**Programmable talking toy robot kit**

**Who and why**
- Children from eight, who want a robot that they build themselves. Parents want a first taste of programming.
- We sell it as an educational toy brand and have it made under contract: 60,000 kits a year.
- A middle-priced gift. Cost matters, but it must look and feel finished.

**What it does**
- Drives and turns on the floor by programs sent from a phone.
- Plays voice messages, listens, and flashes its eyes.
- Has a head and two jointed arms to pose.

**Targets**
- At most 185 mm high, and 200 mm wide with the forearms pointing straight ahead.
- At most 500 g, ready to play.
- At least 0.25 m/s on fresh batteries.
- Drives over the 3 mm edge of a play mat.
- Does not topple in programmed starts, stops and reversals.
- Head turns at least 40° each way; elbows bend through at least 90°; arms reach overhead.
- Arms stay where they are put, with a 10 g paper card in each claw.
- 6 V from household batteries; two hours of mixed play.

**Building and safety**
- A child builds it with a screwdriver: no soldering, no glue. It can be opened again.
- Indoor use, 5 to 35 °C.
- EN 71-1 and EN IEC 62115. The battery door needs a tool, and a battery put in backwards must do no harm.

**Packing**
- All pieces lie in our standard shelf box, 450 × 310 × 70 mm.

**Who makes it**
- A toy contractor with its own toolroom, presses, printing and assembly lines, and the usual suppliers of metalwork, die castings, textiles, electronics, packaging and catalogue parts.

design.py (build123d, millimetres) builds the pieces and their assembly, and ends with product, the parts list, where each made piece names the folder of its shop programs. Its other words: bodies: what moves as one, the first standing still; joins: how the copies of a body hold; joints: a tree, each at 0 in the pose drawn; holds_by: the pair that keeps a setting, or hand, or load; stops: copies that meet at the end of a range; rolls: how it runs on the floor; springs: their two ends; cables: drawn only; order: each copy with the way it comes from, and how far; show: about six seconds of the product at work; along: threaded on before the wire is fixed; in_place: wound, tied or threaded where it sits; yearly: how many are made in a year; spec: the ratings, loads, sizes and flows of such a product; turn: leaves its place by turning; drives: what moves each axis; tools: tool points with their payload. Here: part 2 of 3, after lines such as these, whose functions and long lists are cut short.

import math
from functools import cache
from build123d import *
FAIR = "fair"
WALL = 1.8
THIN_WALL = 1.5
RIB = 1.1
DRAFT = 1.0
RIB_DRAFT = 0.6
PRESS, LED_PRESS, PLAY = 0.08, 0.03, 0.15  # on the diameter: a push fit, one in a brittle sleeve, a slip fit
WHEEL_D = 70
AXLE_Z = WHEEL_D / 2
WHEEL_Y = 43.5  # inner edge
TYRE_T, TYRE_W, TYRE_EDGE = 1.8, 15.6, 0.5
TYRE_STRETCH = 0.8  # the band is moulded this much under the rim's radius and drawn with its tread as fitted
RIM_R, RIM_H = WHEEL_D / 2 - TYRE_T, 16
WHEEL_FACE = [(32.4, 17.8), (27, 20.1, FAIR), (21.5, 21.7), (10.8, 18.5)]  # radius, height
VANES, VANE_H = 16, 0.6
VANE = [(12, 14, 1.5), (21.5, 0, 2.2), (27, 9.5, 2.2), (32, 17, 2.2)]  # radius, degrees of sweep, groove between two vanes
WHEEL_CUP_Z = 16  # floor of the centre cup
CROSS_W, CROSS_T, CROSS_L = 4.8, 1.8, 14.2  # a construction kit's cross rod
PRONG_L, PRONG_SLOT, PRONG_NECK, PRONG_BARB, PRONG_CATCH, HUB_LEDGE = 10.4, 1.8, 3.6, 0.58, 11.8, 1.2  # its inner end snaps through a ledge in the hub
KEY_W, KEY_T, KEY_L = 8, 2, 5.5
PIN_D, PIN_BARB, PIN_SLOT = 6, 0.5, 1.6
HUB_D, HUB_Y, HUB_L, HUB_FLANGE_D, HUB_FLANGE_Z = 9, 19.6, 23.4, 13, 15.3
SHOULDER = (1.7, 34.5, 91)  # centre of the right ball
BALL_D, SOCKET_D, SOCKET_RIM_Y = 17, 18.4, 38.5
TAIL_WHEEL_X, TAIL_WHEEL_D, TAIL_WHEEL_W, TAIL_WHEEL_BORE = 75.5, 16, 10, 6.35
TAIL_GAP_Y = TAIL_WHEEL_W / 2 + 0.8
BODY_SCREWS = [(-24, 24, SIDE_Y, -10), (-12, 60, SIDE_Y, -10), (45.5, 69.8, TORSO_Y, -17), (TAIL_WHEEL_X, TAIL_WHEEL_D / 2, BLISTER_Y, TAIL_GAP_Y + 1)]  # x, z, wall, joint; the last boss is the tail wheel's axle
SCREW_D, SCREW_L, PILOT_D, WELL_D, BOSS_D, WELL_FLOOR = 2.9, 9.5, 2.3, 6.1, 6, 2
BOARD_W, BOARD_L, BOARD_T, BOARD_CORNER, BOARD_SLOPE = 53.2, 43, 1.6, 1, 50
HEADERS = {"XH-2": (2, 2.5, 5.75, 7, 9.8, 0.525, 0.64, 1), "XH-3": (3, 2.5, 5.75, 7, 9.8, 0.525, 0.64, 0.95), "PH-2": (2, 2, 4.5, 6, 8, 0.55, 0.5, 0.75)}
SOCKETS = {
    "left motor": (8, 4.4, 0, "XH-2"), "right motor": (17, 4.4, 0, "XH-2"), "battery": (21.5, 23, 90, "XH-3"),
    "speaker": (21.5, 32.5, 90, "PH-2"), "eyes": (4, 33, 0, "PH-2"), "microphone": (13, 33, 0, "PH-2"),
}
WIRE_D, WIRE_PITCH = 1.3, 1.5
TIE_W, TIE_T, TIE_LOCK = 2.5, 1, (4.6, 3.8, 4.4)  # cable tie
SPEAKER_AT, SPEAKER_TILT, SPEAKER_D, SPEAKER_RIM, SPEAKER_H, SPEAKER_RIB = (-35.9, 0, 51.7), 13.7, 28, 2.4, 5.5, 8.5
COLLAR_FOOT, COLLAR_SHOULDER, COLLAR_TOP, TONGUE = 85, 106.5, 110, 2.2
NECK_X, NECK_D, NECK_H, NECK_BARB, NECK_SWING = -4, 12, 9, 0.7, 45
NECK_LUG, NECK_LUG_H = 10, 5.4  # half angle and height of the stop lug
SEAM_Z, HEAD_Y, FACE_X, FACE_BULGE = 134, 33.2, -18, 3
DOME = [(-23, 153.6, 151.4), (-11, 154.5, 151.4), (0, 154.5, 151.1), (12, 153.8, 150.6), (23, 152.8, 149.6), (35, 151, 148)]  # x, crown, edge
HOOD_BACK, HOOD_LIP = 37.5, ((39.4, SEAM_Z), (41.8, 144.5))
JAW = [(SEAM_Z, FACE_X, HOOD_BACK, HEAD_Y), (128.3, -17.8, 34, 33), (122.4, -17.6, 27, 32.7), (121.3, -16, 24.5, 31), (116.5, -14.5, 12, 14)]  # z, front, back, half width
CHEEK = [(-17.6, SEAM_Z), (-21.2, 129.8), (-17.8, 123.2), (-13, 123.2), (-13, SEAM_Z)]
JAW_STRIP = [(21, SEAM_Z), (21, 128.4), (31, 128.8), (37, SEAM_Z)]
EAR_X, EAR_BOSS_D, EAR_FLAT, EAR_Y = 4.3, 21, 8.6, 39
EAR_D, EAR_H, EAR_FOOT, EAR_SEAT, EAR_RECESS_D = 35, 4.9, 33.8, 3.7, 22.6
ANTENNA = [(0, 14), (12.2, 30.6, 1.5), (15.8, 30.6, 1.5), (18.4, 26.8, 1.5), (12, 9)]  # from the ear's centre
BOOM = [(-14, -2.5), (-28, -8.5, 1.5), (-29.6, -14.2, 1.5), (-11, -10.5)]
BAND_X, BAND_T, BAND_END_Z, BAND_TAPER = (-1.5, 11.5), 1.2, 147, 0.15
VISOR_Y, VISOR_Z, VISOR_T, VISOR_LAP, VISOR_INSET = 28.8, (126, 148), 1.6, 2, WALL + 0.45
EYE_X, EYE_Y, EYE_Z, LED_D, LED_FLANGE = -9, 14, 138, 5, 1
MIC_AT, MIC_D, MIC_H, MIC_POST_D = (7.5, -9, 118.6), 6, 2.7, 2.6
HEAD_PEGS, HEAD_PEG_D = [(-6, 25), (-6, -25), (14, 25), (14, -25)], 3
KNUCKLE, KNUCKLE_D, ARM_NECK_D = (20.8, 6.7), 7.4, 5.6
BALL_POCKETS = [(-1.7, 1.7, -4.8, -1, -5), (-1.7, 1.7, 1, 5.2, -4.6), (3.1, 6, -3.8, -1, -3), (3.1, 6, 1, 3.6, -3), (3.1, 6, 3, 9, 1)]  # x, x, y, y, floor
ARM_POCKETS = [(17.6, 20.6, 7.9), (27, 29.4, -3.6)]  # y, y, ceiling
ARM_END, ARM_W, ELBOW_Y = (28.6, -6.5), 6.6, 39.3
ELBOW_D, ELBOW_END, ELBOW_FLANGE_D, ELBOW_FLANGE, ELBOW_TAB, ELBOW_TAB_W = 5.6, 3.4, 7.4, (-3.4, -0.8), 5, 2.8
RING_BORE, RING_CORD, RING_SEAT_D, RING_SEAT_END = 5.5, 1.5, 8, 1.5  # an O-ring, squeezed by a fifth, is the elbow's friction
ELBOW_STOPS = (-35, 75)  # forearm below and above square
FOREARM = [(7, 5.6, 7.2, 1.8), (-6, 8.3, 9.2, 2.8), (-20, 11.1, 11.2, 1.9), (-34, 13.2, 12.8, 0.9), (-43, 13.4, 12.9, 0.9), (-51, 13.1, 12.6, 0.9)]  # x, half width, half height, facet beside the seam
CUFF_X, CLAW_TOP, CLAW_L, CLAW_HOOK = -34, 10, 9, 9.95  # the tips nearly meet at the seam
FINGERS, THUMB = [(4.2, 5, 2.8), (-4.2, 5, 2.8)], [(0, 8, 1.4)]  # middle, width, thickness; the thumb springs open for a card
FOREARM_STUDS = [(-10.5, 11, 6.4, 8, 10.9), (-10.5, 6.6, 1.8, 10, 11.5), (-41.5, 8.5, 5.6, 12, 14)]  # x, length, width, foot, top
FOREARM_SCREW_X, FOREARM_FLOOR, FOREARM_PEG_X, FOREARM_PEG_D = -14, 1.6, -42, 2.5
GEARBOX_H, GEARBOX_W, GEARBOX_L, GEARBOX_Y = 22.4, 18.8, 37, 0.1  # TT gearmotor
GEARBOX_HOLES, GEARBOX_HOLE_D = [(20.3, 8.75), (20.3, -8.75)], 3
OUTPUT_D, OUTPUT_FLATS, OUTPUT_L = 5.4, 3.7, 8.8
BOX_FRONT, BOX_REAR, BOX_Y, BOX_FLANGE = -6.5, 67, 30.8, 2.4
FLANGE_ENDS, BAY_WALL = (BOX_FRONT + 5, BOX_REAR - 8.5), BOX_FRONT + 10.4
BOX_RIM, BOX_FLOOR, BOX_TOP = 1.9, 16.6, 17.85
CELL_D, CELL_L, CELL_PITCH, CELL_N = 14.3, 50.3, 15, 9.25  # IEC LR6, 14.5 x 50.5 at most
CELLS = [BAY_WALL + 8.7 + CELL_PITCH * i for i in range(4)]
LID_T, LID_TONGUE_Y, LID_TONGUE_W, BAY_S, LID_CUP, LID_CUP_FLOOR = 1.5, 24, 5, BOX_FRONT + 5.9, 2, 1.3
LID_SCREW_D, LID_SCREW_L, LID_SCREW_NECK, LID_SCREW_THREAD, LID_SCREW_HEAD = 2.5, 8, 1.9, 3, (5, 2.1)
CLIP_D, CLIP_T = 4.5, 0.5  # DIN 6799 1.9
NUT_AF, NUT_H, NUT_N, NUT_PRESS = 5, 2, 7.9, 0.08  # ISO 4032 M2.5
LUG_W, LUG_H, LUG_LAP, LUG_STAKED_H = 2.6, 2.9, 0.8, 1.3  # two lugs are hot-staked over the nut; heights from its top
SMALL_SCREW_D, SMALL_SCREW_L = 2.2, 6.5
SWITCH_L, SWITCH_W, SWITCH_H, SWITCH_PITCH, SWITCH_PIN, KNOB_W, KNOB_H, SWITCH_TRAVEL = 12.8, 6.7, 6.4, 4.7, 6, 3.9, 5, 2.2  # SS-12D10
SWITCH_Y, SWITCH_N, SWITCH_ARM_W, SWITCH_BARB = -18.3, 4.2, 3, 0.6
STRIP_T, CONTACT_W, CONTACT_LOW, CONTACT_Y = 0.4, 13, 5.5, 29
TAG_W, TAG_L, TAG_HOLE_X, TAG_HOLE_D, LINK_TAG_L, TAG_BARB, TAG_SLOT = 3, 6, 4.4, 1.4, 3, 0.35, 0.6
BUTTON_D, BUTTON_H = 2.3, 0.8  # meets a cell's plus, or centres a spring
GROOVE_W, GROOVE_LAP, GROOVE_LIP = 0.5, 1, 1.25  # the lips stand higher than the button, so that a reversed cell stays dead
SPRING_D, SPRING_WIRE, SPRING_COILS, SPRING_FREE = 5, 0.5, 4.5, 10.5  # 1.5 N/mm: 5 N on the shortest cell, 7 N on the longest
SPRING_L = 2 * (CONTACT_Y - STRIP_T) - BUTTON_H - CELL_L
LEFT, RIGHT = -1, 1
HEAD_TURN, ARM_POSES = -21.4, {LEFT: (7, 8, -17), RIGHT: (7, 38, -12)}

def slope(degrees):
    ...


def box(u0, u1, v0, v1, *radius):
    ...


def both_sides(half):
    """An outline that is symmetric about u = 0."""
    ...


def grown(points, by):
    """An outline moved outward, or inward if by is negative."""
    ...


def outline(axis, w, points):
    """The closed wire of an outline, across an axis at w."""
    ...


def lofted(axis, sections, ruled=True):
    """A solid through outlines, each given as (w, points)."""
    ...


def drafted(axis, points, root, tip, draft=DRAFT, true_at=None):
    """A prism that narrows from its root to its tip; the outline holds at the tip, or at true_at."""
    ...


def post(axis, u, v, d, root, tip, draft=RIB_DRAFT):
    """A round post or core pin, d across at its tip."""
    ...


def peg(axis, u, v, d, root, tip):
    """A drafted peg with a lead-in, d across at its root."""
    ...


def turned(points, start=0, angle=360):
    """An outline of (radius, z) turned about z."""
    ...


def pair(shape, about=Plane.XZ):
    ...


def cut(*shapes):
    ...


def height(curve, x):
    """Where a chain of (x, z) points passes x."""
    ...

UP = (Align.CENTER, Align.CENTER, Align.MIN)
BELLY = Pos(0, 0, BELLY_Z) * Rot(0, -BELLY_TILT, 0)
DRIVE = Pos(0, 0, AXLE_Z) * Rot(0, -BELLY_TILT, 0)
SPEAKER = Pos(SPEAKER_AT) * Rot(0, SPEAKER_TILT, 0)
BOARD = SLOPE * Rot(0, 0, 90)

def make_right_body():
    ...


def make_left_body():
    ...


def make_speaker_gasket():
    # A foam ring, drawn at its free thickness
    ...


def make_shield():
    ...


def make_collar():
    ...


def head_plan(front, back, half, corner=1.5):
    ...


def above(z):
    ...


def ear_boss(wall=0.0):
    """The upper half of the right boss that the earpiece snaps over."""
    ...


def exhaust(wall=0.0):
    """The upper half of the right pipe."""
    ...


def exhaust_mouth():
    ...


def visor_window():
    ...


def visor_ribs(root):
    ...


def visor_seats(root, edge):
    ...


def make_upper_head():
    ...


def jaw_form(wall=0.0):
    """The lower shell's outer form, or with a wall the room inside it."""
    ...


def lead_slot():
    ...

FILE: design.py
def make_lower_head():
    seam, r = Plane.XY.offset(SEAM_Z), NECK_D / 2
    neck, foot, floor = Pos(NECK_X, 0, 0), COLLAR_TOP + 0.1, JAW[-1][0] + 0.5
    with BuildPart() as shell:
        add(jaw_form())
        add(pair(drafted("y", CHEEK, HEAD_Y - 4, HEAD_Y + 1, 0) & drafted("z", box(-30, 60, HEAD_Y - 1.9, HEAD_Y + 0.05), SEAM_Z, 120, DRAFT, SEAM_Z)))
        add(pair(drafted("y", JAW_STRIP, HEAD_Y - 1.2, HEAD_Y + 1, 0) & drafted("z", box(-30, 60, 25, HEAD_Y + 0.4), SEAM_Z, 120, DRAFT, SEAM_Z)))
        add(pair(exhaust().mirror(seam)) + pair(ear_boss().mirror(seam)))
        cut(jaw_form(WALL))
        cut(*pair(ear_boss(THIN_WALL).mirror(seam)), *pair(exhaust_mouth().mirror(seam)), lead_slot())
        # Face opening, visor seat, neck sleeve with its stops, pegs, ribs behind the lights and microphone pocket
        cut(visor_window())
        add([rib & jaw_form(WALL / 3) for rib in visor_ribs(120) + visor_seats(118, VISOR_Z[0] - 0.1)])
        add([post("z", NECK_X, 0, NECK_D + 3.2, floor, z) for z in (foot, foot + NECK_H)])
        skirt = [(r + 3.45, foot + 0.3), (r + 4.75, foot + 0.3), (r + 4.9, floor + 0.5), (r + 3.3, floor + 0.5)]
        add(neck * turned(skirt, NECK_SWING + NECK_LUG, 360 - 2 * (NECK_SWING + NECK_LUG)))
        add(pair(neck * Rot(0, 0, NECK_SWING + NECK_LUG) * drafted("z", box(r + 1, r + 4.4, 0.05, RIB + 0.1), floor + 0.4, foot + 0.5, RIB_DRAFT)))
        cut(neck * turned([(0, foot - 1), (r + 0.6, foot - 1), (r + 0.6, foot), (r + 0.1, foot + 0.8), (r, foot + NECK_H + 0.1), (0, foot + NECK_H + 0.1)]))
        for x, y in HEAD_PEGS:
            add(post("z", x, y, HEAD_PEG_D + 0.3, 118, 142.8) - (above(110) - jaw_form(WALL / 2) - above(SEAM_Z)))
            add(peg("z", x, y, HEAD_PEG_D, 142.8, 147.9))
        behind = EYE_X + LED_FLANGE + PLAY
        add(pair(drafted("z", box(behind, behind + 2.8, EYE_Y - RIB / 2, EYE_Y + RIB / 2), floor, EYE_Z - 1.8, RIB_DRAFT) - (above(110) - jaw_form(WALL / 2) - above(SEAM_Z))))
        x, y, z = MIC_AT
        add(post("z", x, y, MIC_D + 2.6, floor + 0.5, z + MIC_H - 0.2))
        cut(post("z", x, y, MIC_D - PRESS, z + MIC_H + 1, z, 0), post("z", x, y, 2, floor - 2, z + 0.1, 0))
    return shell.part


def visor_form(inset):
    return drafted("z", grown(head_plan(FACE_X, 20, HEAD_Y), -inset), 100, 175, 0)


def make_visor():
    # A dark window between the cheeks, with a sleeve for each eye light
    front = VISOR_INSET
    with BuildPart() as visor:
        add(visor_form(front))
        cut(visor_form(front + VISOR_T))
        add(drafted("x", box(-VISOR_Y, VISOR_Y, *VISOR_Z, 4), -10, -26, DRAFT, -16), mode=Mode.INTERSECT)
        for y in (EYE_Y, -EYE_Y):
            add(post("x", y, EYE_Z, LED_D + 2.4, -25, EYE_X) & visor_form(front + VISOR_T / 2))
            grip = EYE_X - 2.8
            cut(post("x", y, EYE_Z, LED_D + 0.25, EYE_X + 1, grip), post("x", y, EYE_Z, LED_D - LED_PRESS, EYE_X, grip - 3, 0))
            cut(post("x", y, EYE_Z, LED_D - 0.4, EYE_X, -25) & visor_form(front + VISOR_T - 0.1))
    return visor.part


def band_section(x, spread):
    crown = height([(x, crown) for x, crown, _ in DOME], x) + 0.15
    edge = height([(x, edge) for x, _, edge in DOME], x) - 0.2
    y, t = EAR_FOOT - 0.3 + spread, BAND_T
    inside = [(0, crown, FAIR), (y, edge - 0.2, 3), (y, BAND_END_Z - spread)]
    hook = [(y + t + 1.2, BAND_END_Z - spread), (y + t + 1.2, BAND_END_Z + 1.1 + spread), (y + t, BAND_END_Z + 1.1 + spread), (y + t, edge + t - 0.3, 3 + t), (0, crown + t, FAIR)]
    return both_sides(inside + hook)


def make_headband():
    with BuildPart() as band:
        add(lofted("x", [(BAND_X[0], band_section(BAND_X[0], BAND_TAPER)), (BAND_X[1], band_section(BAND_X[1], 0))]))
    return band.part


def band_notch():
    return drafted("z", box(BAND_X[0] - EAR_X - 0.15, BAND_X[1] - EAR_X + 0.15, BAND_END_Z - SEAM_Z - 0.4, EAR_D / 2 + 3), -1, BAND_T + 0.05, 0)


def ear_reliefs():
    """Behind the ring's two flats, so that they spring over the barbs."""
    reach = post("z", 0, 0, EAR_BOSS_D + 3.2, -1, EAR_H, 0)
    return [drafted("z", box(way * (EAR_FLAT + 1.15), way * EAR_D, -EAR_D, EAR_D), -1, EAR_SEAT + 0.15, RIB_DRAFT) & reach for way in (1, -1)]


def earpiece(extras=()):
    """A ring about z, its rim on z = 0; the band's end lies in a notch toward +y."""
    r, bore, t = EAR_D / 2, (EAR_BOSS_D + PLAY) / 2, THIN_WALL
    with BuildPart() as ring:
        add(turned([(0, 0), (r, 0), (r - 0.2, EAR_H - 0.5, 2.6), (bore + 1, EAR_H), (0, EAR_H)]))
        for shape in extras:
            add(drafted("z", shape, 0, 3, 4, 0))
            cut(drafted("z", grown(shape, -1.3), -1, 1.6, 4))
        cut(turned([(bore + 1.3, -1), (r - t, -1), (r - t - 0.2, EAR_H - 0.4 - t, 1.2), (bore + 1.45, EAR_H - t)]))
        cut(post("z", 0, 0, 2 * bore, -1, EAR_SEAT + 0.2, DRAFT) & drafted("z", box(-EAR_FLAT - 0.1, EAR_FLAT + 0.1, -r, r), -1, EAR_SEAT + 0.1))
        cut(post("z", 0, 0, EAR_RECESS_D, EAR_H + 1, EAR_SEAT, 3))
        cut(*ear_reliefs())
        cut(band_notch())
    return ring.part


def make_left_earpiece():
    with BuildPart() as ring:
        add(earpiece([ANTENNA, BOOM]))
    return ring.part


def make_right_earpiece():
    with BuildPart() as ring:
        add(earpiece().mirror(Plane.YZ))
    return ring.part


# ---------------------------------------------------------------- arms

ARM_LEAN = math.degrees(math.atan2(ARM_END[0] - KNUCKLE[0], KNUCKLE[1] - ARM_END[1]))
ARM_L = math.dist(KNUCKLE, ARM_END)
ARM_BAR = Pos(0, *KNUCKLE) * Rot(ARM_LEAN, 0, 0)  # -z runs down the arm
NECK_RISE = math.degrees(math.atan2(KNUCKLE[1], KNUCKLE[0]))


def ball_pockets():
    """Cored from above, between a cross of ribs."""
    return [drafted("z", box(way * x0, way * x1, y0, y1, 0.5), 10, floor, DRAFT) for x0, x1, y0, y1, floor in BALL_POCKETS for way in ((1, -1) if x0 > 0 else (1,))]


def groove_bar():
    return drafted("y", box(-ARM_W / 2 + 1.4, ARM_W / 2 - 1.4, ARM_END[1] + 4.6, KNUCKLE[1] - 3, 0.6), ELBOW_Y + 20, KNUCKLE[0] - 2, RIB_DRAFT)


def arm_groove():
    """The channel down the outside of the arm."""
    return groove_bar() & ARM_BAR * drafted("y", box(-9, 9, -40, 20), -0.8, 40, 0)


def arm_pockets():
    # Cored from below, in the knuckle and at the elbow
    return [drafted("z", box(-1.3, 1.3, y0, y1, 0.6), -30, ceiling) for y0, y1, ceiling in ARM_POCKETS]


def make_upper_arm():
    y, z = ARM_END
    flange = [ELBOW_Y + at for at in ELBOW_FLANGE]
    with BuildPart() as arm:
        Sphere(BALL_D / 2, rotation=(0, 90, 0))
        add(Rot(NECK_RISE, 0, 0) * post("y", 0, 0, ARM_NECK_D, 5, math.hypot(*KNUCKLE), 0))
        for pocket in ball_pockets():
            cut(pocket)
        add(ARM_BAR * turned([(0, -4.4), (KNUCKLE_D / 2, -4.4, 0.8), (KNUCKLE_D / 2, 4, 3.4), (0, 4)]))
        bar = [(-ARM_W / 2, -2.6, 0.6), (0, -2.8), (ARM_W / 2, -2.6, 0.6), (ARM_W / 2, 2.6, 0.6), (0, 2.8), (-ARM_W / 2, 2.6, 0.6)]
        add(ARM_BAR * drafted("z", bar, -3, -ARM_L, 0))
        add(Pos(0, y, z) * Rot(-90, 0, 0) * turned([(0, -3.2), (ARM_W / 2 + 0.4, -3, 1), (ARM_W / 2 + 0.4, 2.6, 0.4), (0, 2.7)]))
        cut(arm_groove(), *arm_pockets())
        # Elbow pin with its flange and two stop tabs
        end = ELBOW_Y + ELBOW_END
        add([post("y", 0, z, ELBOW_D, y + 2, end - 0.6, 0), post("y", 0, z, ELBOW_D - 1.2 * slope(30), end - 0.6, end, 30)])
        add(post("y", 0, z, ELBOW_FLANGE_D, *flange, 0))
        add(drafted("y", box(-ELBOW_TAB, ELBOW_TAB, z - ELBOW_TAB_W / 2, z + ELBOW_TAB_W / 2), *flange, 0))
    return arm.part


def forearm_section(half, high, facet, low=0.0):
    """Half a shell's outline: its sides lean in from an upright facet at the seam."""
    return both_sides([(half - low * 0.05, low), (half - facet * 0.05, facet), (half * 0.62, high * 0.88, high * 0.6), (0, high, FAIR)])


@cache
def forearm_form(wall=0.0):
    """The half above the seam, or with a wall the room inside it."""
    shell = lofted("x", [(x + math.copysign(1, x) * (x in (FOREARM[0][0], FOREARM[-1][0])), forearm_section(half - wall, high - wall, facet - wall / 5, -bool(wall))) for x, half, high, facet in FOREARM], ruled=False)
    return shell & drafted("z", box(FOREARM[-1][0] + wall, FOREARM[0][0] - wall, -20, 20), -2, 16, 2, 0)


def claw_profile(thick):
    """A hook whose tip is bevelled in front, to let a card in."""
    end, top, tip = FOREARM[-1][0], CLAW_TOP, CLAW_TOP - CLAW_HOOK
    return [(end + 1.5, top), (end - CLAW_L, top - 0.6, 2), (end - CLAW_L - 0.6, tip + 0.3), (end - CLAW_L, tip), (end - CLAW_L + thick - 0.8, tip), (end - CLAW_L + thick - 0.4, top - thick - 0.3, 1), (end + 1.5, top - thick)]


def claw_reliefs(claws):
    """Under each claw the end wall leans the other way."""
    end, top = FOREARM[-1][0], CLAW_TOP
    return [drafted("z", box(end - 1, end + 0.05 + (top - thick) * slope(2), y - w / 2 + 0.1, y + w / 2 - 0.1), -1, top - thick - 0.05, DRAFT) for y, w, thick in claws]


def elbow_stop(upper):
    """A wedge under the roof; one tab meets each of its faces."""
    low, high = ELBOW_STOPS
    apex = ELBOW_TAB_W / 2 / math.sin(math.radians(180 + low - high) / 2)
    ray = lambda angle, length: Vector((1 if upper else -1) * math.cos(math.radians(angle)), math.sin(math.radians(angle))) * length
    tip = ray((high + 180 + low) / 2, apex)
    wedge = [(p.X, p.Y) for p in (tip, tip + ray(high, 8), tip + ray(high, 8) + ray(180 + low, 11), tip + ray(180 + low, 11))]
    return drafted("y", wedge, ELBOW_FLANGE[0] - 1, ELBOW_FLANGE[1] + 1, 0) - post("y", 0, 0, ELBOW_FLANGE_D + 0.4, -9, 9, 0)


def forearm_well():
    return post("z", FOREARM_SCREW_X, 0, 4.6, 14, FOREARM_FLOOR)


@cache
def forearm_half(upper):
    """A half of the right forearm, drawn above its seam; the elbow pin comes in from -y."""
    with BuildPart() as half:
        add(forearm_form())
        cut(drafted("z", box(CUFF_X - 0.7, CUFF_X + 0.7, -20, 20), -1, 20, -2, 0) - forearm_form(0.5))
        if upper:
            for x, long, wide, foot, top in FOREARM_STUDS:
                with BuildSketch(Plane.XY.offset(foot)):
                    with Locations((x, 0)):
                        SlotOverall(long, wide)
                extrude(amount=top - foot, taper=12)
            add(drafted("z", box(FOREARM[-1][0] + 0.8, CUFF_X - 2.2, -6, 6, 2.5), 10, 16, 6) & Pos(0, 0, 0.6) * forearm_form())
        cut(forearm_form(THIN_WALL))
        claws = FINGERS if upper else THUMB
        cut(*claw_reliefs(claws))
        for y, w, thick in claws:
            add(drafted("y", claw_profile(thick), y - w, y + w, 0) & drafted("z", box(-70, -40, y - w / 2, y + w / 2), 0, 14, DRAFT, 8))
        # Elbow bearings with the ring's seat and the stop, a screw from below and a locating peg
        within = forearm_form(THIN_WALL / 2) & above(0)
        outer, inner = ELBOW_FLANGE[0] - 0.2, ELBOW_FLANGE[1] + 0.2
        add([drafted("z", box(-5.4, 7, y0, y1), 12, 0, RIB_DRAFT) & within for y0, y1 in ((-9, outer), (inner, ELBOW_END - 0.4))])
        add(elbow_stop(upper) & within)
        cut(post("y", 0, 0, ELBOW_D + 0.2, -12, ELBOW_END + 0.2, 0), post("y", 0, 0, RING_SEAT_D, inner - 0.1, RING_SEAT_END, 0))
        screw, x = FOREARM_SCREW_X, FOREARM_PEG_X
        if upper:
            add([post("z", screw, 0, 2.1 * SMALL_SCREW_D, 16, 0) & within, post("z", x, 0, FOREARM_PEG_D + 2.2, 16, 5) & within])
            cut(post("z", screw, 0, 0.73 * SMALL_SCREW_D, -1, 8.8), post("z", x, 0, FOREARM_PEG_D + PLAY, 4, 16, 0) & forearm_form(THIN_WALL + 0.1))
        else:
            add(post("z", screw, 0, 7, 16, 0) & within)
            cut(forearm_well(), post("z", screw, 0, SMALL_SCREW_D + 0.2, -1, 3, 0))
            add(post("z", x, 0, FOREARM_PEG_D + 0.3, 16, -4.8) - (above(0) - within))
            add([post("z", x, 0, FOREARM_PEG_D, -4.8, -8, 0), post("z", x, 0, FOREARM_PEG_D - 0.7, -8, -8.6, 30)])
    return half.part


def make_right_forearm_top():
    with BuildPart() as half:
        add(forearm_half(True))
    return half.part


def make_right_forearm_bottom():
    with BuildPart() as half:
        add(forearm_half(False).mirror(Plane.XY))
    return half.part


def make_left_forearm_top():
    with BuildPart() as half:
        add(forearm_half(True).mirror(Plane.XZ))
    return half.part


def make_left_forearm_bottom():
    with BuildPart() as half:
        add(forearm_half(False).mirror(Plane.XY).mirror(Plane.XZ))
    return half.part


# ---------------------------------------------------------------- wheels


def wheel_face(lift=0.0):
    return [(r, z + lift, *rest) for r, z, *rest in WHEEL_FACE]


def vane_outline():
    """A chevron from the hub to the rim, with a groove on either side."""
    pitch = 360 / VANES
    polar = lambda r, angle: (r * math.cos(math.radians(angle)), r * math.sin(math.radians(angle)))
    front, back = ([polar(r, sweep + turn + way * math.degrees(groove / 2 / r)) for r, sweep, groove in VANE] for turn, way in ((0, 1), (pitch, -1)))
    end = polar(VANE[-1][0], VANE[-1][1] + pitch / 2)
    return [*front[:2], (*front[2], FAIR), front[3], (*end, FAIR), back[3], (*back[2], FAIR), *back[1::-1]]


@cache
def make_wheel():
    """The right one."""
    lip, cup, barb = WHEEL_D / 2 - 0.5, WHEEL_CUP_Z, PIN_D / 2 + PIN_BARB
    outside = [(RIM_R - 0.15, 0), (RIM_R + 0.05, RIM_H), (lip, RIM_H), (lip - 0.1, RIM_H + 1.4, 0.8), *wheel_face(), (8.8, 22.3, 0.8), (5.9, 22.3, 0.5), (5.6, cup), (PIN_D / 2 + 0.1, cup)]
    bore = [(PIN_D / 2 + 0.2, KEY_L + 1.5), (barb + 0.1, KEY_L), (barb + 0.2, 0), (5.3, 0), (5.5, cup - THIN_WALL), (7.1, cup - THIN_WALL), (7.3, 19.2), (8.4, 19.2)]
    under = wheel_face(-THIN_WALL)[::-1]
    inside = [(9.9, under[0][1] - 0.3), *under[1:-1], (RIM_R - 1.9, under[-1][1] + 0.5), (RIM_R - 1.6, 0)]
    with BuildPart() as vanes:
        with BuildSketch(Plane.XY.offset(RIM_H)), PolarLocations(0, VANES):
            add(Face(outline("z", 0, vane_outline())))
        extrude(amount=8)
        add(turned([*wheel_face(VANE_H), *wheel_face(-0.5)[::-1]]), mode=Mode.INTERSECT)
    with BuildPart() as wheel:
        add(turned(outside + bore + inside))
        add(vanes.part)
        # Slots for the rod's key
        cut(*(Rot(0, 0, turn) * drafted("z", box(-6.2, 6.2, -(KEY_T + PLAY) / 2, (KEY_T + PLAY) / 2), -1, KEY_L - 0.4, RIB_DRAFT) for turn in (0, 90)))
    return wheel.part


def make_left_wheel():
    """Its vanes sweep the other way."""
    with BuildPart() as wheel:
        add(make_wheel().mirror(Plane.XZ))
    return wheel.part


def make_tyre():
    with BuildPart() as tyre:
        with BuildSketch():
            Circle(WHEEL_D / 2)
            Circle(RIM_R - TYRE_STRETCH, mode=Mode.SUBTRACT)
        extrude(amount=TYRE_W)
        fillet(tyre.edges().filter_by(GeomType.CIRCLE).sort_by(SortBy.RADIUS)[-2:], TYRE_EDGE)
    return tyre.part


def cross(width, thick):
    with BuildSketch() as sketch:
        Rectangle(width, thick)
        Rectangle(thick, width)
    return sketch.sketch


def make_cross_rod():
    """Along z; z = 0 bears on the hub."""
    catch = WHEEL_CUP_Z + 0.7
    shank, key = cross(CROSS_W, CROSS_T), cross(KEY_W, KEY_T)
    with BuildPart() as rod:
        extrude(shank, amount=-CROSS_L, taper=RIB_DRAFT)
        # Two long prongs, each with a neck, a square catch and a lead-in
        neck, root, end = PRONG_NECK / 2, PRONG_L - CROSS_L, -CROSS_L
        notch = [(3, HUB_LEDGE + 1.1 - PRONG_CATCH), (neck, HUB_LEDGE + 0.2 - PRONG_CATCH), (neck, end - 1), (3, end - 1)]
        cut(*pair(drafted("y", notch, -3, 3, 0), Plane.YZ))
        catch = -PRONG_CATCH - 0.1
        barb = [(neck - 0.5, catch), (neck + PRONG_BARB, catch), (neck + PRONG_BARB, catch - 0.5), (neck, end), (neck - 0.5, end)]
        add(pair(drafted("y", barb, -CROSS_T / 2, CROSS_T / 2, 0), Plane.YZ))
        cut(drafted("z", box(-PRONG_SLOT / 2, PRONG_SLOT / 2, -3, 3), end - 1, root, 0))
        cut(*pair(drafted("x", [(CROSS_T / 2 - 0.17, end - 1), (CROSS_T / 2 - 0.1, root), (3, root + 0.5), (3, end - 1)], -3, 3, 0)))
        extrude(key, amount=KEY_L)
        # Each half of the split head is the pin's own section moved outward, so that it closes to the wheel's bore all round
        r, catch = PIN_D / 2, WHEEL_CUP_Z + 0.7
        head = turned([(0, catch), (r, catch), (r, catch + 0.8), (r - 1.3, catch + 4, 1.2), (0, catch + 4)], -90, 180)
        pin = post("z", 0, 0, PIN_D, KEY_L - 1.5, catch, 0).fuse(*pair(Pos(PIN_BARB, 0, 0) * head, Plane.YZ))
        add(pin & drafted("z", box(-5, 5, 0.2 - r, r - 0.2), 0, 25, 0))
        w = PIN_SLOT / 2
        cut(drafted("z", [(w, 0), (w + 0.06, 4), (-w - 0.06, 4), (-w, 0), (-w - 0.06, -4), (w + 0.06, -4)], KEY_L + 0.5, 25, 0))
    return rod.part


def output_section(grow=0.0):
    with BuildSketch() as sketch:
        Circle(OUTPUT_D / 2 + grow)
        Rectangle(OUTPUT_D + 1, OUTPUT_FLATS + 2 * grow, mode=Mode.INTERSECT)
    return sketch.sketch


def make_hub():
    # Takes the gearmotor's flats at one end and the cross rod at the other, and runs in the body's wall
    r, flange = HUB_D / 2, HUB_FLANGE_Z
    drive, rod, ledge = output_section(PRESS / 2), cross(CROSS_W + PLAY, CROSS_T + PLAY), HUB_L - PRONG_CATCH
    with BuildPart() as hub:
        add(turned([(0, 0), (r - 0.2, 0), (r, flange), (HUB_FLANGE_D / 2, flange), (HUB_FLANGE_D / 2, flange + THIN_WALL), (r + 0.04, flange + THIN_WALL), (r - 0.04, HUB_L - 0.5), (r - 0.5, HUB_L), (0, HUB_L)]))
        extrude(drive, amount=ledge, taper=RIB_DRAFT, mode=Mode.SUBTRACT)
        extrude(Pos(0, 0, HUB_L) * rod, amount=HUB_LEDGE - PRONG_CATCH, taper=RIB_DRAFT, mode=Mode.SUBTRACT)
        with Locations((0, 0, ledge)):
            Box(PRONG_NECK + PLAY, CROSS_T - 0.1, 2 * HUB_LEDGE + 1, mode=Mode.SUBTRACT)
        cut(post("z", 0, 0, OUTPUT_FLATS, -0.1, 0.7, 50), post("z", 0, 0, CROSS_T + 1, HUB_L + 0.1, HUB_L - 0.8, 50))
    return hub.part


def make_tail_wheel():
    # A crowned roller that runs on the boss of the tail screw
    r, half, bore, end = TAIL_WHEEL_D / 2, TAIL_WHEEL_W / 2, TAIL_WHEEL_BORE / 2, TAIL_GAP_Y - 0.2
    side = [(r - 0.25, half * 0.6, FAIR), (r - 0.9, half), (r - 1.8, half), (r - 1.9, 0.9), (bore + 1.35, 0.9), (bore + 1.25, end), (bore + 0.4, end), (bore + 0.07, end - 0.5)]
    with BuildPart() as wheel:
        add(turned([(r, 0), *side, (bore, 0), *((p[0], -p[1], *p[2:]) for p in reversed(side))]))
    return wheel.part


# ---------------------------------------------------------------- battery box


CONTACT_HIGH = BOX_FLOOR - CELL_N
CONTACTS = {"end": [(CELLS[0], -1), (CELLS[3], -1)], "link": [((CELLS[i] + CELLS[i + 1]) / 2, (1, -1, 1)[i]) for i in range(3)]}  # s, side
CONTACT_KINDS = {"end": ([0], TAG_L), "link": ([-CELL_PITCH / 2, CELL_PITCH / 2], LINK_TAG_L)}  # buttons, length of the tag


def contact_outline(buttons, tag):
    """The tag goes through the box's floor, and its barbs catch above it."""
    half, neck, catch = buttons[-1] + CONTACT_W / 2, TAG_W / 2, BOX_TOP + 0.1 - CELL_N
    barb = [(catch, neck), (catch, neck + TAG_BARB), (catch + 0.3, neck + TAG_BARB), (CONTACT_HIGH + LINK_TAG_L, neck - 0.2)]
    side = [(-CONTACT_LOW, half, 1), (CONTACT_HIGH, half, 0.5), (CONTACT_HIGH, neck), *barb, *([(CONTACT_HIGH + tag, neck - 0.2, 0.5)] if tag == TAG_L else [])]
    return side + [(x, -y, *r) for x, y, *r in reversed(side)]


def contact(buttons, tag):
    """A plate on z = 0 with x toward the box's floor, and an embossed button for each cell."""
    with BuildPart() as plate:
        add(drafted("z", contact_outline(buttons, tag), 0, STRIP_T, 0))
        for z, mode in ((STRIP_T, Mode.ADD), (0, Mode.SUBTRACT)):
            with Locations([(0, y, z) for y in buttons]):
                Cone(BUTTON_D / 2 + BUTTON_H, BUTTON_D / 2, BUTTON_H, align=UP, mode=mode)
        if tag == TAG_L:
            with Locations((CONTACT_HIGH + TAG_HOLE_X, 0)):
                Hole(TAG_HOLE_D / 2)
    return plate.part


def make_end_contact():
    with BuildPart() as plate:
        add(contact(*CONTACT_KINDS["end"]))
    return plate.part


def make_link_contact():
    with BuildPart() as plate:
        add(contact(*CONTACT_KINDS["link"]))
    return plate.part


def make_cell_spring():
    with BuildPart() as spring:
        with BuildSketch():
            Circle(SPRING_D / 2)
            Circle(SPRING_D / 2 - SPRING_WIRE, mode=Mode.SUBTRACT)
        extrude(amount=SPRING_L)
    return spring.part


def contact_guides():
    """A lipped groove down each edge of each plate."""
    slot, wall, guides = CONTACT_Y - GROOVE_W, BOX_Y - THIN_WALL / 2, []
    hook = [(0.1, wall), (0.1, slot), (-GROOVE_LAP, slot), (-GROOVE_LAP, slot - GROOVE_LIP), (1.7, slot - GROOVE_LIP), (1.7, wall)]
    for kind, places in CONTACTS.items():
        half = CONTACT_KINDS[kind][0][-1] + CONTACT_W / 2
        for s, side in places:
            guides += [drafted("z", [(s + way * (half + u), side * y) for u, y in hook], BOX_FLOOR + 0.5, CELL_N - CONTACT_LOW - 0.4, RIB_DRAFT, BOX_FLOOR) for way in (1, -1)]
    return guides


def nut_pocket():
    """From above: a well, and in its floor a hexagon that grips the lid's nut."""
    r, top = (NUT_AF - NUT_PRESS) / math.sqrt(3), NUT_N + NUT_H + 0.2
    hexagon = [(BAY_S + r * math.sin(math.radians(a)), r * math.cos(math.radians(a))) for a in range(0, 360, 60)]
    mouth = lofted("z", [(top, hexagon), (top + 0.7, grown(hexagon, 0.35))])
    return drafted("z", hexagon, top, NUT_N, 0).fuse(mouth, drafted("z", box(BAY_S - 3.6, BAY_S + 3.6, -3.4, 3.4, 0.5), BOX_TOP + 1, top + 0.7, RIB_DRAFT))


def nut_lugs(staked):
    """One at each of two flats, against the well's wall: upright as moulded, or staked over the nut."""
    top = NUT_N + NUT_H
    inner, foot, high = (NUT_AF / 2 - LUG_LAP, top, LUG_STAKED_H) if staked else (NUT_AF / 2 + 0.35, top + 0.5, LUG_H)
    return [drafted("z", box(BAY_S + way * inner, BAY_S + way * 4, -LUG_W / 2, LUG_W / 2), foot, top + high, RIB_DRAFT) for way in (1, -1)]


def box_form(wall=0.0):
    return drafted("z", grown(box(BOX_FRONT, BOX_REAR, -BOX_Y, BOX_Y, 2), -wall), BOX_RIM - bool(wall), BOX_TOP - wall / THIN_WALL * (BOX_TOP - BOX_FLOOR), DRAFT, BOX_RIM)


def about_switch(half, y0, y1):
    return box(BAY_S - half, BAY_S + half, SWITCH_Y + y0, SWITCH_Y + y1)


def switch_windows():
    """A window in the floor, wide enough for a soldering iron at the switch's pins, and from its ends slots down to the two barbs."""
    half, end = SWITCH_ARM_W / 2 + 0.2, SWITCH_L / 2 + 0.1
    blades = [drafted("z", about_switch(half, way * 3.3, way * end), BOX_TOP + 1, SWITCH_N - 0.1, RIB_DRAFT) for way in (1, -1)]
    return [drafted("z", about_switch(SWITCH_W / 2 + 0.2, 1 - end, end - 1), BOX_TOP + 1, SWITCH_N + SWITCH_H + 2.3), *blades]


def tongue_notches():
    return pair(drafted("z", box(BOX_REAR - 4, BOX_REAR + 1, LID_TONGUE_Y - LID_TONGUE_W / 2 - 0.3, LID_TONGUE_Y + LID_TONGUE_W / 2 + 0.3), 1, BOX_RIM + 2.4))

def make_battery_box(staked=True):
    root = BOX_FLOOR + 0.5
    with BuildPart() as case:
        add(box_form())
        add(drafted("z", box(*FLANGE_ENDS, -BOX_Y - BOX_FLANGE, BOX_Y + BOX_FLANGE, 1), BOX_RIM, BOX_RIM + THIN_WALL))
        cut(box_form(THIN_WALL))
        # A wall before the cells, low ribs between them, and the contacts' grooves
        add(drafted("z", box(BAY_WALL, BAY_WALL + 1, 1 - BOX_Y, BOX_Y - 1), root, BOX_RIM, RIB_DRAFT))
        add([drafted("z", box(s + CELL_PITCH / 2 - RIB / 2, s + CELL_PITCH / 2 + RIB / 2, 3 - CONTACT_Y, CONTACT_Y - 3), root, BOX_FLOOR - 4, RIB_DRAFT) for s in CELLS[:-1]])
        for guide in contact_guides():
            add(guide)
        # The nut's seat spans the bay; the lid's screw finds it through a funnel
        seat = BOX_RIM + LID_CUP + CLIP_T
        add([drafted("z", box(BOX_FRONT + 1, BAY_WALL + 0.5, -4.6, 4.6), root, NUT_N - THIN_WALL, RIB_DRAFT), post("z", BAY_S, 0, 6, NUT_N, seat)])
        cut(nut_pocket(), post("z", BAY_S, 0, LID_SCREW_D + 0.4, seat - 0.1, NUT_N + 0.1, 5))
        add(nut_lugs(staked))
        # The switch bears on two cross ribs and between two end walls, and two sprung arms catch under its face
        end, bay, arm = SWITCH_L / 2 + 0.1, SWITCH_W / 2 + 1.6, SWITCH_ARM_W / 2
        for y0, y1 in ((SWITCH_PITCH / 2 - RIB / 2, SWITCH_PITCH / 2 + RIB / 2), (end + 0.1, end + 0.1 + RIB)):
            add([drafted("z", about_switch(bay, way * y0, way * y1), root, SWITCH_N + 1, RIB_DRAFT) for way in (1, -1)])
        cut(drafted("z", about_switch(SWITCH_W / 2 + 0.1, -end, end), BOX_RIM, SWITCH_N + SWITCH_H + 0.1, RIB_DRAFT))
        cut(*(drafted("z", about_switch(arm + 1.1, way * 5, way * 9), BOX_RIM, BOX_FLOOR, RIB_DRAFT) for way in (1, -1)))
        hook = [(end, root), (end, SWITCH_N - 0.1), (end - SWITCH_BARB, SWITCH_N - 0.1), (end - SWITCH_BARB, SWITCH_N - 0.4), (end + 0.2, SWITCH_N - 1.9), (end + 1.4, SWITCH_N - 1.9), (end + 1.6, root)]
        for way in (1, -1):
            add(drafted("x", [(SWITCH_Y + way * y, n) for y, n in hook], BAY_S - 3, BAY_S + 3, 0) & drafted("z", about_switch(arm, -10, 10), root, BOX_RIM, RIB_DRAFT))
        cut(*switch_windows())
        cut(*tongue_notches())
        for s, side in CONTACTS["end"] + CONTACTS["link"]:
            cut(drafted("z", box(s - TAG_W / 2 - 0.05, s + TAG_W / 2 + 0.05, side * (CONTACT_Y + 0.03 - TAG_SLOT), side * (CONTACT_Y + 0.03)), BOX_FLOOR - 0.1, BOX_TOP + 1, 0))
    return case.part


def make_battery_lid():
    low = BOX_RIM - LID_T
    tongue = [(BOX_REAR - 3.2, low + 0.5), (BOX_REAR - 0.6, low + 0.5), (BOX_REAR - 0.6, BOX_RIM), (BOX_REAR + 2, BOX_RIM), (BOX_REAR + 2, BOX_RIM + 1.2), (BOX_REAR - 3.2, BOX_RIM + 1.2)]
    with BuildPart() as lid:
        with BuildSketch(Plane.XY.offset(low)):
            with Locations(((BOX_FRONT + BOX_REAR - 0.3) / 2, 0)):
                RectangleRounded(BOX_REAR - BOX_FRONT - 0.9, 2 * BOX_Y - 0.2, 1.5)
            with Locations((BAY_S, SWITCH_Y)):
                RectangleRounded(KNOB_W + 0.8, KNOB_W + SWITCH_TRAVEL + 0.8, 0.6, mode=Mode.SUBTRACT)
        extrude(amount=LID_T)
        add(pair(drafted("y", tongue, LID_TONGUE_Y - LID_TONGUE_W / 2, LID_TONGUE_Y + LID_TONGUE_W / 2, 0)))
        # A cup sinks the screw's head
        add(post("z", BAY_S, 0, LID_SCREW_HEAD[0] + 2.8, low + 0.5, BOX_RIM + LID_CUP))
        cut(post("z", BAY_S, 0, LID_SCREW_HEAD[0] + 0.5, low - 1, BOX_RIM + LID_CUP - LID_CUP_FLOOR), post("z", BAY_S, 0, LID_SCREW_D + 0.2, low, BOX_RIM + LID_CUP + 1, 0))
    return lid.part


# ---------------------------------------------------------------- board


def socket_place(name):
    u, v, turn, _ = SOCKETS[name]
    return Pos(u, v, BOARD_T) * Rot(0, 0, turn)


def sockets_of(header):
    return [BOARD * socket_place(name) for name in SOCKETS if SOCKETS[name][-1] == header]


def make_board():
    with BuildPart() as board:
        with BuildSketch():
            RectangleRounded(BOARD_W, BOARD_L, BOARD_CORNER, align=(Align.CENTER, Align.MIN))
            for u, v, turn, header in SOCKETS.values():
                ways, pitch, *_, hole = HEADERS[header]
                with Locations(Pos(u, v) * Rot(0, 0, turn)), GridLocations(pitch, 0, ways, 1):
                    Circle(hole / 2, mode=Mode.SUBTRACT)
        extrude(amount=BOARD_T)
    return board.part


# ---------------------------------------------------------------- bought parts


def make_gearmotor():
    """Case and 130 motor; the output's axis is y, the motor lies toward +x."""
    half, middle = GEARBOX_H / 2, GEARBOX_W / 2
    back = GEARBOX_L - half
    with BuildPart() as unit:
        add(drafted("y", [(-half, -half, 5), (back, -half), (back, half), (-half, half, 5)], 0, GEARBOX_W, 0))
        add(drafted("y", box(-half - 5, -half + 1, -2.5, 2.5), middle - 1.3, middle + 1.3, 0))
        for d, flats, start, end in ((22, 17.4, back, 37), (20, 15, 37, 51), (10, 9.8, 51, 53)):
            add(post("x", middle, 0, d, start, end, 0) & drafted("x", box(middle - flats / 2, middle + flats / 2, -12, 12), start, end, 0))
        add([drafted("x", box(middle - 1, middle + 1, z - 0.2, z + 0.2), 50, 53.5, 0) for z in (7, -7)])
        add(post("y", 11, 0, 4, 1, GEARBOX_W + 2, 0))
        cut(post("y", 0, 0, OUTPUT_D + 0.1, 2, GEARBOX_W + 1, 0), post("y", -half - 2.5, 0, 2.8, 0, GEARBOX_W, 0))
        cut(*(post("y", s, n, GEARBOX_HOLE_D, -1, GEARBOX_W + 1, 0) for s, n in GEARBOX_HOLES))
    return unit.part


def make_gearmotor_shaft():
    flats = output_section()
    with BuildPart() as shaft:
        extrude(flats, amount=OUTPUT_L - 0.2)
        Cylinder(OUTPUT_D / 2, HUB_Y - GEARBOX_Y - 2.1, align=(Align.CENTER, Align.CENTER, Align.MAX))
    return shaft.part


def make_cell():
    r, can = CELL_D / 2, CELL_L - 1.2
    with BuildPart() as cell:
        add(turned([(0, 0), (r - 0.4, 0), (r, 0.5), (r, can - 0.5), (r - 0.4, can), (2.55, can), (2.55, CELL_L), (0, CELL_L)]))
    return cell.part


def pan_head_screw(d, shank, head_d, head_h):
    with BuildPart() as screw:
        add(turned([*shank, (head_d / 2, 0), (head_d / 2, 0.58 * head_h), (0.33 * head_d, head_h), (0, head_h)]))
        with Locations((0, 0, head_h)):
            for turn in (0, 90):
                Box(d, 0.22 * d, head_h, rotation=(0, 0, turn), mode=Mode.SUBTRACT)
    return screw.part


def tapping_screw(d, length, *head):
    return pan_head_screw(d, [(0, -length), (0.1 * d, -length), (d / 2, 0.8 * d - length), (d / 2, 0)], *head)


def make_lid_screw():
    """Threaded at its tip only; the clip rides on its neck and keeps it in the lid."""
    r, neck, tip = LID_SCREW_D / 2, LID_SCREW_NECK / 2, -LID_SCREW_L
    return pan_head_screw(LID_SCREW_D, [(0, tip), (neck, tip), (r, tip + 0.3), (r, tip + LID_SCREW_THREAD), (neck, tip + LID_SCREW_THREAD), (neck, 0)], *LID_SCREW_HEAD)


def make_lid_clip():
    """Open toward +x."""
    with BuildPart() as clip:
        with BuildSketch():
            Circle(CLIP_D / 2)
            Circle(LID_SCREW_NECK / 2, mode=Mode.SUBTRACT)
            Rectangle(CLIP_D, 1.6, align=(Align.MIN, Align.CENTER), mode=Mode.SUBTRACT)
        extrude(amount=CLIP_T)
    return clip.part


def make_lid_nut():
    with BuildPart() as nut:
        with BuildSketch():
            RegularPolygon(NUT_AF / 2, 6, major_radius=False)
            Circle(LID_SCREW_D / 2, mode=Mode.SUBTRACT)
        extrude(amount=NUT_H)
    return nut.part


def make_body_screw():
    return tapping_screw(SCREW_D, SCREW_L, 5.5, 2.4)


def make_small_screw():
    return tapping_screw(SMALL_SCREW_D, SMALL_SCREW_L, 4.2, 1.8)


def make_elbow_ring():
    with BuildPart() as ring:
        Torus((RING_BORE + RING_CORD) / 2, RING_CORD / 2)
    return ring.part


def make_cable_tie():
    """Drawn tight round four wires that run along x, side by side in y; its lock lies toward -y."""
    long, high = 3 * WIRE_PITCH + WIRE_D, WIRE_D + 0.1
    with BuildPart() as tie:
        with BuildSketch(Plane.YZ):
            SlotOverall(long + 2 * TIE_T, high + 2 * TIE_T)
            SlotOverall(long, high, mode=Mode.SUBTRACT)
        extrude(amount=TIE_W / 2, both=True)
        with Locations((0, -long / 2 - 0.2, 0)):
            Box(*TIE_LOCK, align=(Align.CENTER, Align.MAX, Align.CENTER))
    return tie.part


def make_speaker():
    """Its face on z = 0, the magnet toward +z."""
    r = SPEAKER_D / 2
    with BuildPart() as speaker:
        add(turned([(0, 0.6), (4, 1.4), (r - 2, 0.5), (r - 2, 0), (r, 0), (r, SPEAKER_RIM), (r - 3, SPEAKER_RIM), (7, 3.6), (6.5, SPEAKER_H), (0, SPEAKER_H)]))
        with Locations((0, -9.5, 2)):
            Box(9, 2.5, 1.8, align=UP)
    return speaker.part


def make_light():
    with BuildPart() as light:
        add(turned([(0, 0), (2.9, 0), (2.9, LED_FLANGE), (LED_D / 2, LED_FLANGE), (LED_D / 2, 6.1), (1.77, 7.87, FAIR), (0.15, 8.6), (0, 8.6)]))
        with GridLocations(2.5, 0, 2, 1):
            Box(0.5, 0.5, 4, align=(Align.CENTER, Align.CENTER, Align.MAX))
    return light.part


def make_microphone():
    with BuildPart() as capsule:
        Cylinder(MIC_D / 2, MIC_H, align=UP)
        with GridLocations(2, 0, 2, 1):
            Cylinder(0.3, MIC_H + 1.5, align=UP)
    return capsule.part


def make_switch():
    """Its face on z = 0, the pins toward +z."""
    with BuildPart() as switch:
        Box(SWITCH_W, SWITCH_L, SWITCH_H, align=UP)
        with GridLocations(0, SWITCH_PITCH, 1, 3):
            Box(1.3, 0.8, SWITCH_H + SWITCH_PIN, align=UP)
        Box(KNOB_W + 0.1, KNOB_W + SWITCH_TRAVEL, 1.5, align=UP, mode=Mode.SUBTRACT)
        with Locations((0, 0, 1)):
            Box(5.1, 8.4 + SWITCH_TRAVEL, 2, align=UP, mode=Mode.SUBTRACT)
    return switch.part


def make_switch_slider():
    with BuildPart() as slider:
        with Locations((0, 0, 1.05)):
            Box(5, 8, 1.9, align=UP)
        with Locations((0, 0, -KNOB_H)):
            Box(KNOB_W, KNOB_W, KNOB_H + 1.1, align=UP)
    return slider.part


def header_socket(header):
    """The pins stand on y = 0."""
    ways, pitch, wide, high, _, row, pin, _ = HEADERS[header]
    long = (ways + 1) * pitch - 0.1
    with BuildPart() as socket:
        with Locations((0, -row, 0)):
            Box(long, wide, high, align=UP)
        with Locations((0, -row, 2)):
            Box(long - 1.4, wide - 1.6, high, align=UP, mode=Mode.SUBTRACT)
        with Locations((0, wide / 2, 3)):
            Box(1.6, 3, high, align=UP, mode=Mode.SUBTRACT)
        with Locations((0, 0, -3.4)), GridLocations(pitch, 0, ways, 1):
            Box(pin, pin, high + 2.4, align=UP)
    return socket.part


def header_plug(header):
    """As it sits in its socket; a rib keys it."""
    ways, pitch, wide, high, top, row, pin, _ = HEADERS[header]
    long = (ways + 1) * pitch - 0.1
    with BuildPart() as plug:
        with Locations((0, -row, 2)):
            Box(long - 1.38, wide - 1.58, top - 2, align=UP)
        with Locations((0, -row, top - 1)):
            Box(long - 0.1, wide - 1.1, 1, align=UP)
        with Locations((0, wide / 2 - row - 0.6, 3.5)):
            Box(1.3, 1, top - 4.5, align=UP)
        with GridLocations(pitch, 0, ways, 1):
            Box(pin, pin, high - 0.7, align=UP, mode=Mode.SUBTRACT)
    return plug.part


def make_socket():
    return header_socket("XH-2")


def make_plug():
    return header_plug("XH-2")


def make_battery_socket():
    return header_socket("XH-3")


def make_battery_plug():
    return header_plug("XH-3")


def make_small_socket():
    return header_socket("PH-2")


def make_small_plug():
    return header_plug("PH-2")


# ---------------------------------------------------------------- places

HEAD = Pos(NECK_X, 0, 0) * Rot(0, 0, HEAD_TURN) * Pos(-NECK_X, 0, 0)
SIDES = (LEFT, RIGHT)


def axle(side, y):
    """On the wheels' axis, z outward."""
    return Pos(0, side * y, AXLE_Z) * Rot(-90 * side, 0, 0)


def shoulder(side):
    tilt, swing, _ = ARM_POSES[side]
    return Pos(SHOULDER[0], side * SHOULDER[1], SHOULDER[2]) * Rot(side * tilt, 0, 0) * Rot(0, swing, 0)


def elbow(side):
    return shoulder(side) * Pos(0, side * ELBOW_Y, ARM_END[1]) * Rot(0, ARM_POSES[side][2], 0)


def elbow_ring_place(side):
    return elbow(side) * Pos(0, side * (ELBOW_FLANGE[1] + RING_SEAT_END) / 2, 0) * Rot(90, 0, 0)


def ear(side):
    return HEAD * Pos(EAR_X, side * EAR_FOOT, SEAM_Z) * Rot(90, 0, 0) * Rot(0, 90 + 90 * side, 0)


def gearmotor_place(side):
    return DRIVE * Rot(90 - 90 * side, 0, 0) * Pos(0, GEARBOX_Y, 0)


def contact_place(s, side):
    return BELLY * Location(Plane((s, side * CONTACT_Y, CELL_N), x_dir=(0, 0, 1), z_dir=(0, -side, 0)))


def spring_place(i):
    """At a cell's minus. The cells lie head to tail; the first has its plus on the left, the last its minus."""
    return contact_place(CELLS[i], LEFT if i % 2 else RIGHT) * Pos(0, 0, STRIP_T)


def cell_place(i):
    return spring_place(i) * Pos(0, 0, SPRING_L)


def eye(side):
    return HEAD * Pos(EYE_X + LED_FLANGE, side * EYE_Y, EYE_Z) * Rot(0, -90, 0)


SWITCH = BELLY * Pos(BAY_S, SWITCH_Y, SWITCH_N)
LID_SCREW = BELLY * Pos(BAY_S, 0, BOX_RIM + LID_CUP - LID_CUP_FLOOR) * Rot(180, 0, 0)
TAIL_AXLE = (TAIL_WHEEL_X, 0, TAIL_WHEEL_D / 2)
# A tie inside each slot takes a pull on the wires that hang outside
HEAD_TIE, TAIL_TIE = HEAD * Pos(HOOD_BACK - 6.5, 0, SEAM_Z - 0.7), Pos(73.5, 0, 24.8) * Rot(0, 36, 0)

if __name__ == "__main__":
    tyre, rod, hub, upper_arm = make_tyre(), make_cross_rod(), make_hub(), make_upper_arm()
    gearmotor, shaft, cell, screw, light = make_gearmotor(), make_gearmotor_shaft(), make_cell(), make_body_screw(), make_light()
    end_contact, link_contact, spring = make_end_contact(), make_link_contact(), make_cell_spring()
    socket, plug, small_socket, small_plug = make_socket(), make_plug(), make_small_socket(), make_small_plug()
    small_screw, elbow_ring, tie = make_small_screw(), make_elbow_ring(), make_cable_tie()
    assembly = Compound(children=[
        Location() * make_left_body(),  # Left body-1
        Location() * make_right_body(),  # Right body-1
        *[Pos(x, joint + WELL_FLOOR, z) * Rot(-90, 0, 0) * screw for x, z, _, joint in BODY_SCREWS],  # Body screw
        Location() * make_shield(),  # Shield-1
        Location() * make_collar(),  # Collar-1
        SPEAKER * Rot(0, 90, 0) * Rot(0, 0, 180) * make_speaker(),  # Speaker-1
        SPEAKER * Rot(0, -90, 0) * make_speaker_gasket(),  # Speaker gasket-1
        *[gearmotor_place(side) * gearmotor for side in SIDES],  # Gearmotor
        *[axle(side, HUB_Y) * shaft for side in SIDES],  # Gearmotor shaft
        *[axle(side, HUB_Y) * hub for side in SIDES],  # Hub
        *[axle(side, HUB_Y + HUB_L) * rod for side in SIDES],  # Cross rod
        axle(LEFT, WHEEL_Y) * make_left_wheel(),  # Left wheel-1
        axle(RIGHT, WHEEL_Y) * make_wheel(),  # Wheel-1
        *[axle(side, WHEEL_Y + RIM_H - TYRE_W) * tyre for side in SIDES],  # Tyre
        Pos(TAIL_AXLE) * Rot(90, 0, 0) * make_tail_wheel(),  # Tail wheel-1
        BELLY * make_battery_box(),  # Battery box-1
        *[contact_place(*place) * end_contact for place in CONTACTS["end"]],  # End contact
        *[contact_place(*place) * link_contact for place in CONTACTS["link"]],  # Link contact
        *[spring_place(i) * spring for i in range(len(CELLS))],  # Cell spring
        *[cell_place(i) * cell for i in range(len(CELLS))],  # Cell
        SWITCH * make_switch(),  # Switch-1
        SWITCH * Pos(0, -SWITCH_TRAVEL / 2, 0) * make_switch_slider(),  # Switch slider-1
        BELLY * make_battery_lid(),  # Battery lid-1
        LID_SCREW * make_lid_screw(),  # Lid screw-1
        BELLY * Pos(BAY_S, 0, BOX_RIM + LID_CUP) * make_lid_clip(),  # Lid clip-1
        BELLY * Pos(BAY_S, 0, NUT_N) * Rot(0, 0, 90) * make_lid_nut(),  # Lid nut-1
        BOARD * make_board(),  # Board-1
        *[place * socket for place in sockets_of("XH-2")],  # Socket
        *[place * plug for place in sockets_of("XH-2")],  # Plug
        BOARD * socket_place("battery") * make_battery_socket(),  # Battery socket-1
        BOARD * socket_place("battery") * make_battery_plug(),  # Battery plug-1
        *[place * small_socket for place in sockets_of("PH-2")],  # Small socket
        *[place * small_plug for place in sockets_of("PH-2")],  # Small plug
        HEAD * make_lower_head(),  # Lower head-1
        HEAD * make_upper_head(),  # Upper head-1
        HEAD * make_visor(),  # Visor-1
        *[eye(side) * light for side in SIDES],  # Light
        HEAD * Pos(MIC_AT) * make_microphone(),  # Microphone-1
        HEAD * make_headband(),  # Headband-1
        ear(LEFT) * make_left_earpiece(),  # Left earpiece-1
        ear(RIGHT) * make_right_earpiece(),  # Right earpiece-1
        *[shoulder(side) * Rot(0, 0, 90 - 90 * side) * upper_arm for side in SIDES],  # Upper arm
        elbow(LEFT) * make_left_forearm_top(),  # Left forearm top-1
        elbow(LEFT) * make_left_forearm_bottom(),  # Left forearm bottom-1
        elbow(RIGHT) * make_right_forearm_top(),  # Right forearm top-1
        elbow(RIGHT) * make_right_forearm_bottom(),  # Right forearm bottom-1
        *[elbow_ring_place(side) * elbow_ring for side in SIDES],  # Elbow ring
        *[elbow(side) * Pos(FOREARM_SCREW_X, 0, -FOREARM_FLOOR) * Rot(180, 0, 0) * small_screw for side in SIDES],  # Forearm screw
        *[place * tie for place in (HEAD_TIE, TAIL_TIE)],  # Cable tie
    ])


# ---------------------------------------------------------------- the product

WHITE, BLUE, DARK = "#eeeeec plastic", "#1440b4 plastic", "#2e2f30 plastic"
GEARMOTOR = "TT gearmotor 120:1 with 130 brush motor, 6 V, 1 A stalled, 100 nF across its tags"
SLIDE_SWITCH = "slide switch SS-12D10, SPDT, 3 A"
ARMS = [("left", LEFT, 1), ("right", RIGHT, 2)]
WHEELS = {LEFT: "Left wheel-1", RIGHT: "Wheel-1"}
SPRUNG_CONTACTS = ["Link contact-1", "Link contact-2", "Link contact-3", "End contact-2"]  # under the springs, cell by cell


def at(place, *point):
    return [round(v, 3) for v in (place * Pos(*point)).position]


def way(place, *vector):
    return [round(b - a, 5) for a, b in zip(place.position, (place * Pos(*vector)).position)]


def copies(name, count):
    return [f"{name}-{i + 1}" for i in range(count)]


def made(material, finish, *names, **words):
    return {name: {"folder": name.lower().replace(" ", "_"), "material": material, "finish": finish, **words} for name in names}


def put(names, come, travel, **words):
    return {"put": [names] if isinstance(names, str) else names, "from": come, "travel": travel, **words}


def wire(pole, *runs, plug=None):
    """A red (pole 1) or black (-1) wire through runs of (body, place, points), and square into its plug."""
    if plug:
        count, pitch, _, _, top, *_ = HEADERS[SOCKETS[plug][-1]]
        runs += (("frame", BOARD * socket_place(plug), [(-pole * (count - 1) * pitch / 2, 0, top)]),)
    bodies, points = zip(*((body, Vector(at(place, *point))) for body, place, run in runs for point in run))
    steps = [(b - a).normalized() for a, b in zip(points, points[1:])]
    ways = [steps[0], *((a + b).normalized() for a, b in zip(steps, steps[1:])), -Vector(FROM_BOARD) if plug else steps[-1]]
    through = [[body, list(point), list(heading)] for body, point, heading in zip(bodies, points, ways)]
    return {"d": WIRE_D, "finish": "red plastic" if pole > 0 else "black plastic", "through": through}


def motor_wire(pole, side):
    """From the motor's tag out under the tail, and in a loop up to the board's lower edge."""
    beside, tag_y = -pole * WIRE_PITCH / 2, side * (GEARBOX_Y + GEARBOX_W / 2)
    y = side * WIRE_PITCH + beside
    inside = [(53.5, tag_y, 7), (57, tag_y * 0.9, 4.5), (61, y + side * 3, -2)] if pole > 0 else [(53.5, tag_y, -7), (57, tag_y * 0.85, -7), (63, y + side * 2, -9.5)]
    loop = [(89, -1.2, 15), (96, 0, 11), (102, 2.5, 18), (100.5, 5.5, 31), (93, 7.5, 38.5)] if side == LEFT else [(90, 3, 18), (97, 5.5, 17), (103, 9, 24), (102, 13.5, 35), (94, 16.5, 39.5)]
    tied = [(-2.5, y, 0.1), (2.5, y, 0.1)]
    outside = [(80, y, 21.3), (85, y, 20), *((x, v + beside, z) for x, v, z in loop)]
    return wire(pole, ("frame", DRIVE, inside), ("frame", TAIL_TIE, tied), ("frame", Location(), outside), plug="left motor" if side == LEFT else "right motor")


def tag_end(cell):
    return CELLS[cell], STRIP_T - CONTACT_Y, BOX_FLOOR + TAG_HOLE_X


def switch_tag(y):
    """From one of the switch's pins up through the box's floor."""
    return [(BAY_S, y, SWITCH_N + SWITCH_H + SWITCH_PIN), (BAY_S + 0.2, y - 1.5, 17.7), (BAY_S + 1.8, y - 2.5, 20.1)]


def battery_wire(pole):
    """Plus from the switch, minus from the last cell; both come out under the back, over the board's upper edge."""
    o = pole * WIRE_PITCH / 2
    plus = [*switch_tag(SWITCH_Y), (7, -22.3, 21.4), (13.5, -23, 26), (17, -22, 38), (26, -20, 44), (44, -14, 46)]
    minus = [tag_end(-1), (CELLS[-1], -24.5, 25.5), (51, -23, 34), (48, -18, 43)]
    over = [(-6 + o, 47.5, -0.5), (-5 + o, 43, 4.4), (-4 + o, 32, 6), (-1 - o, 23 - o, 9), (6, 21 - o, 14), (15, 22.6 - 2.5 * o, 17)]
    return wire(pole, ("frame", BELLY, plus if pole > 0 else minus), ("frame", BOARD, over), plug="battery")
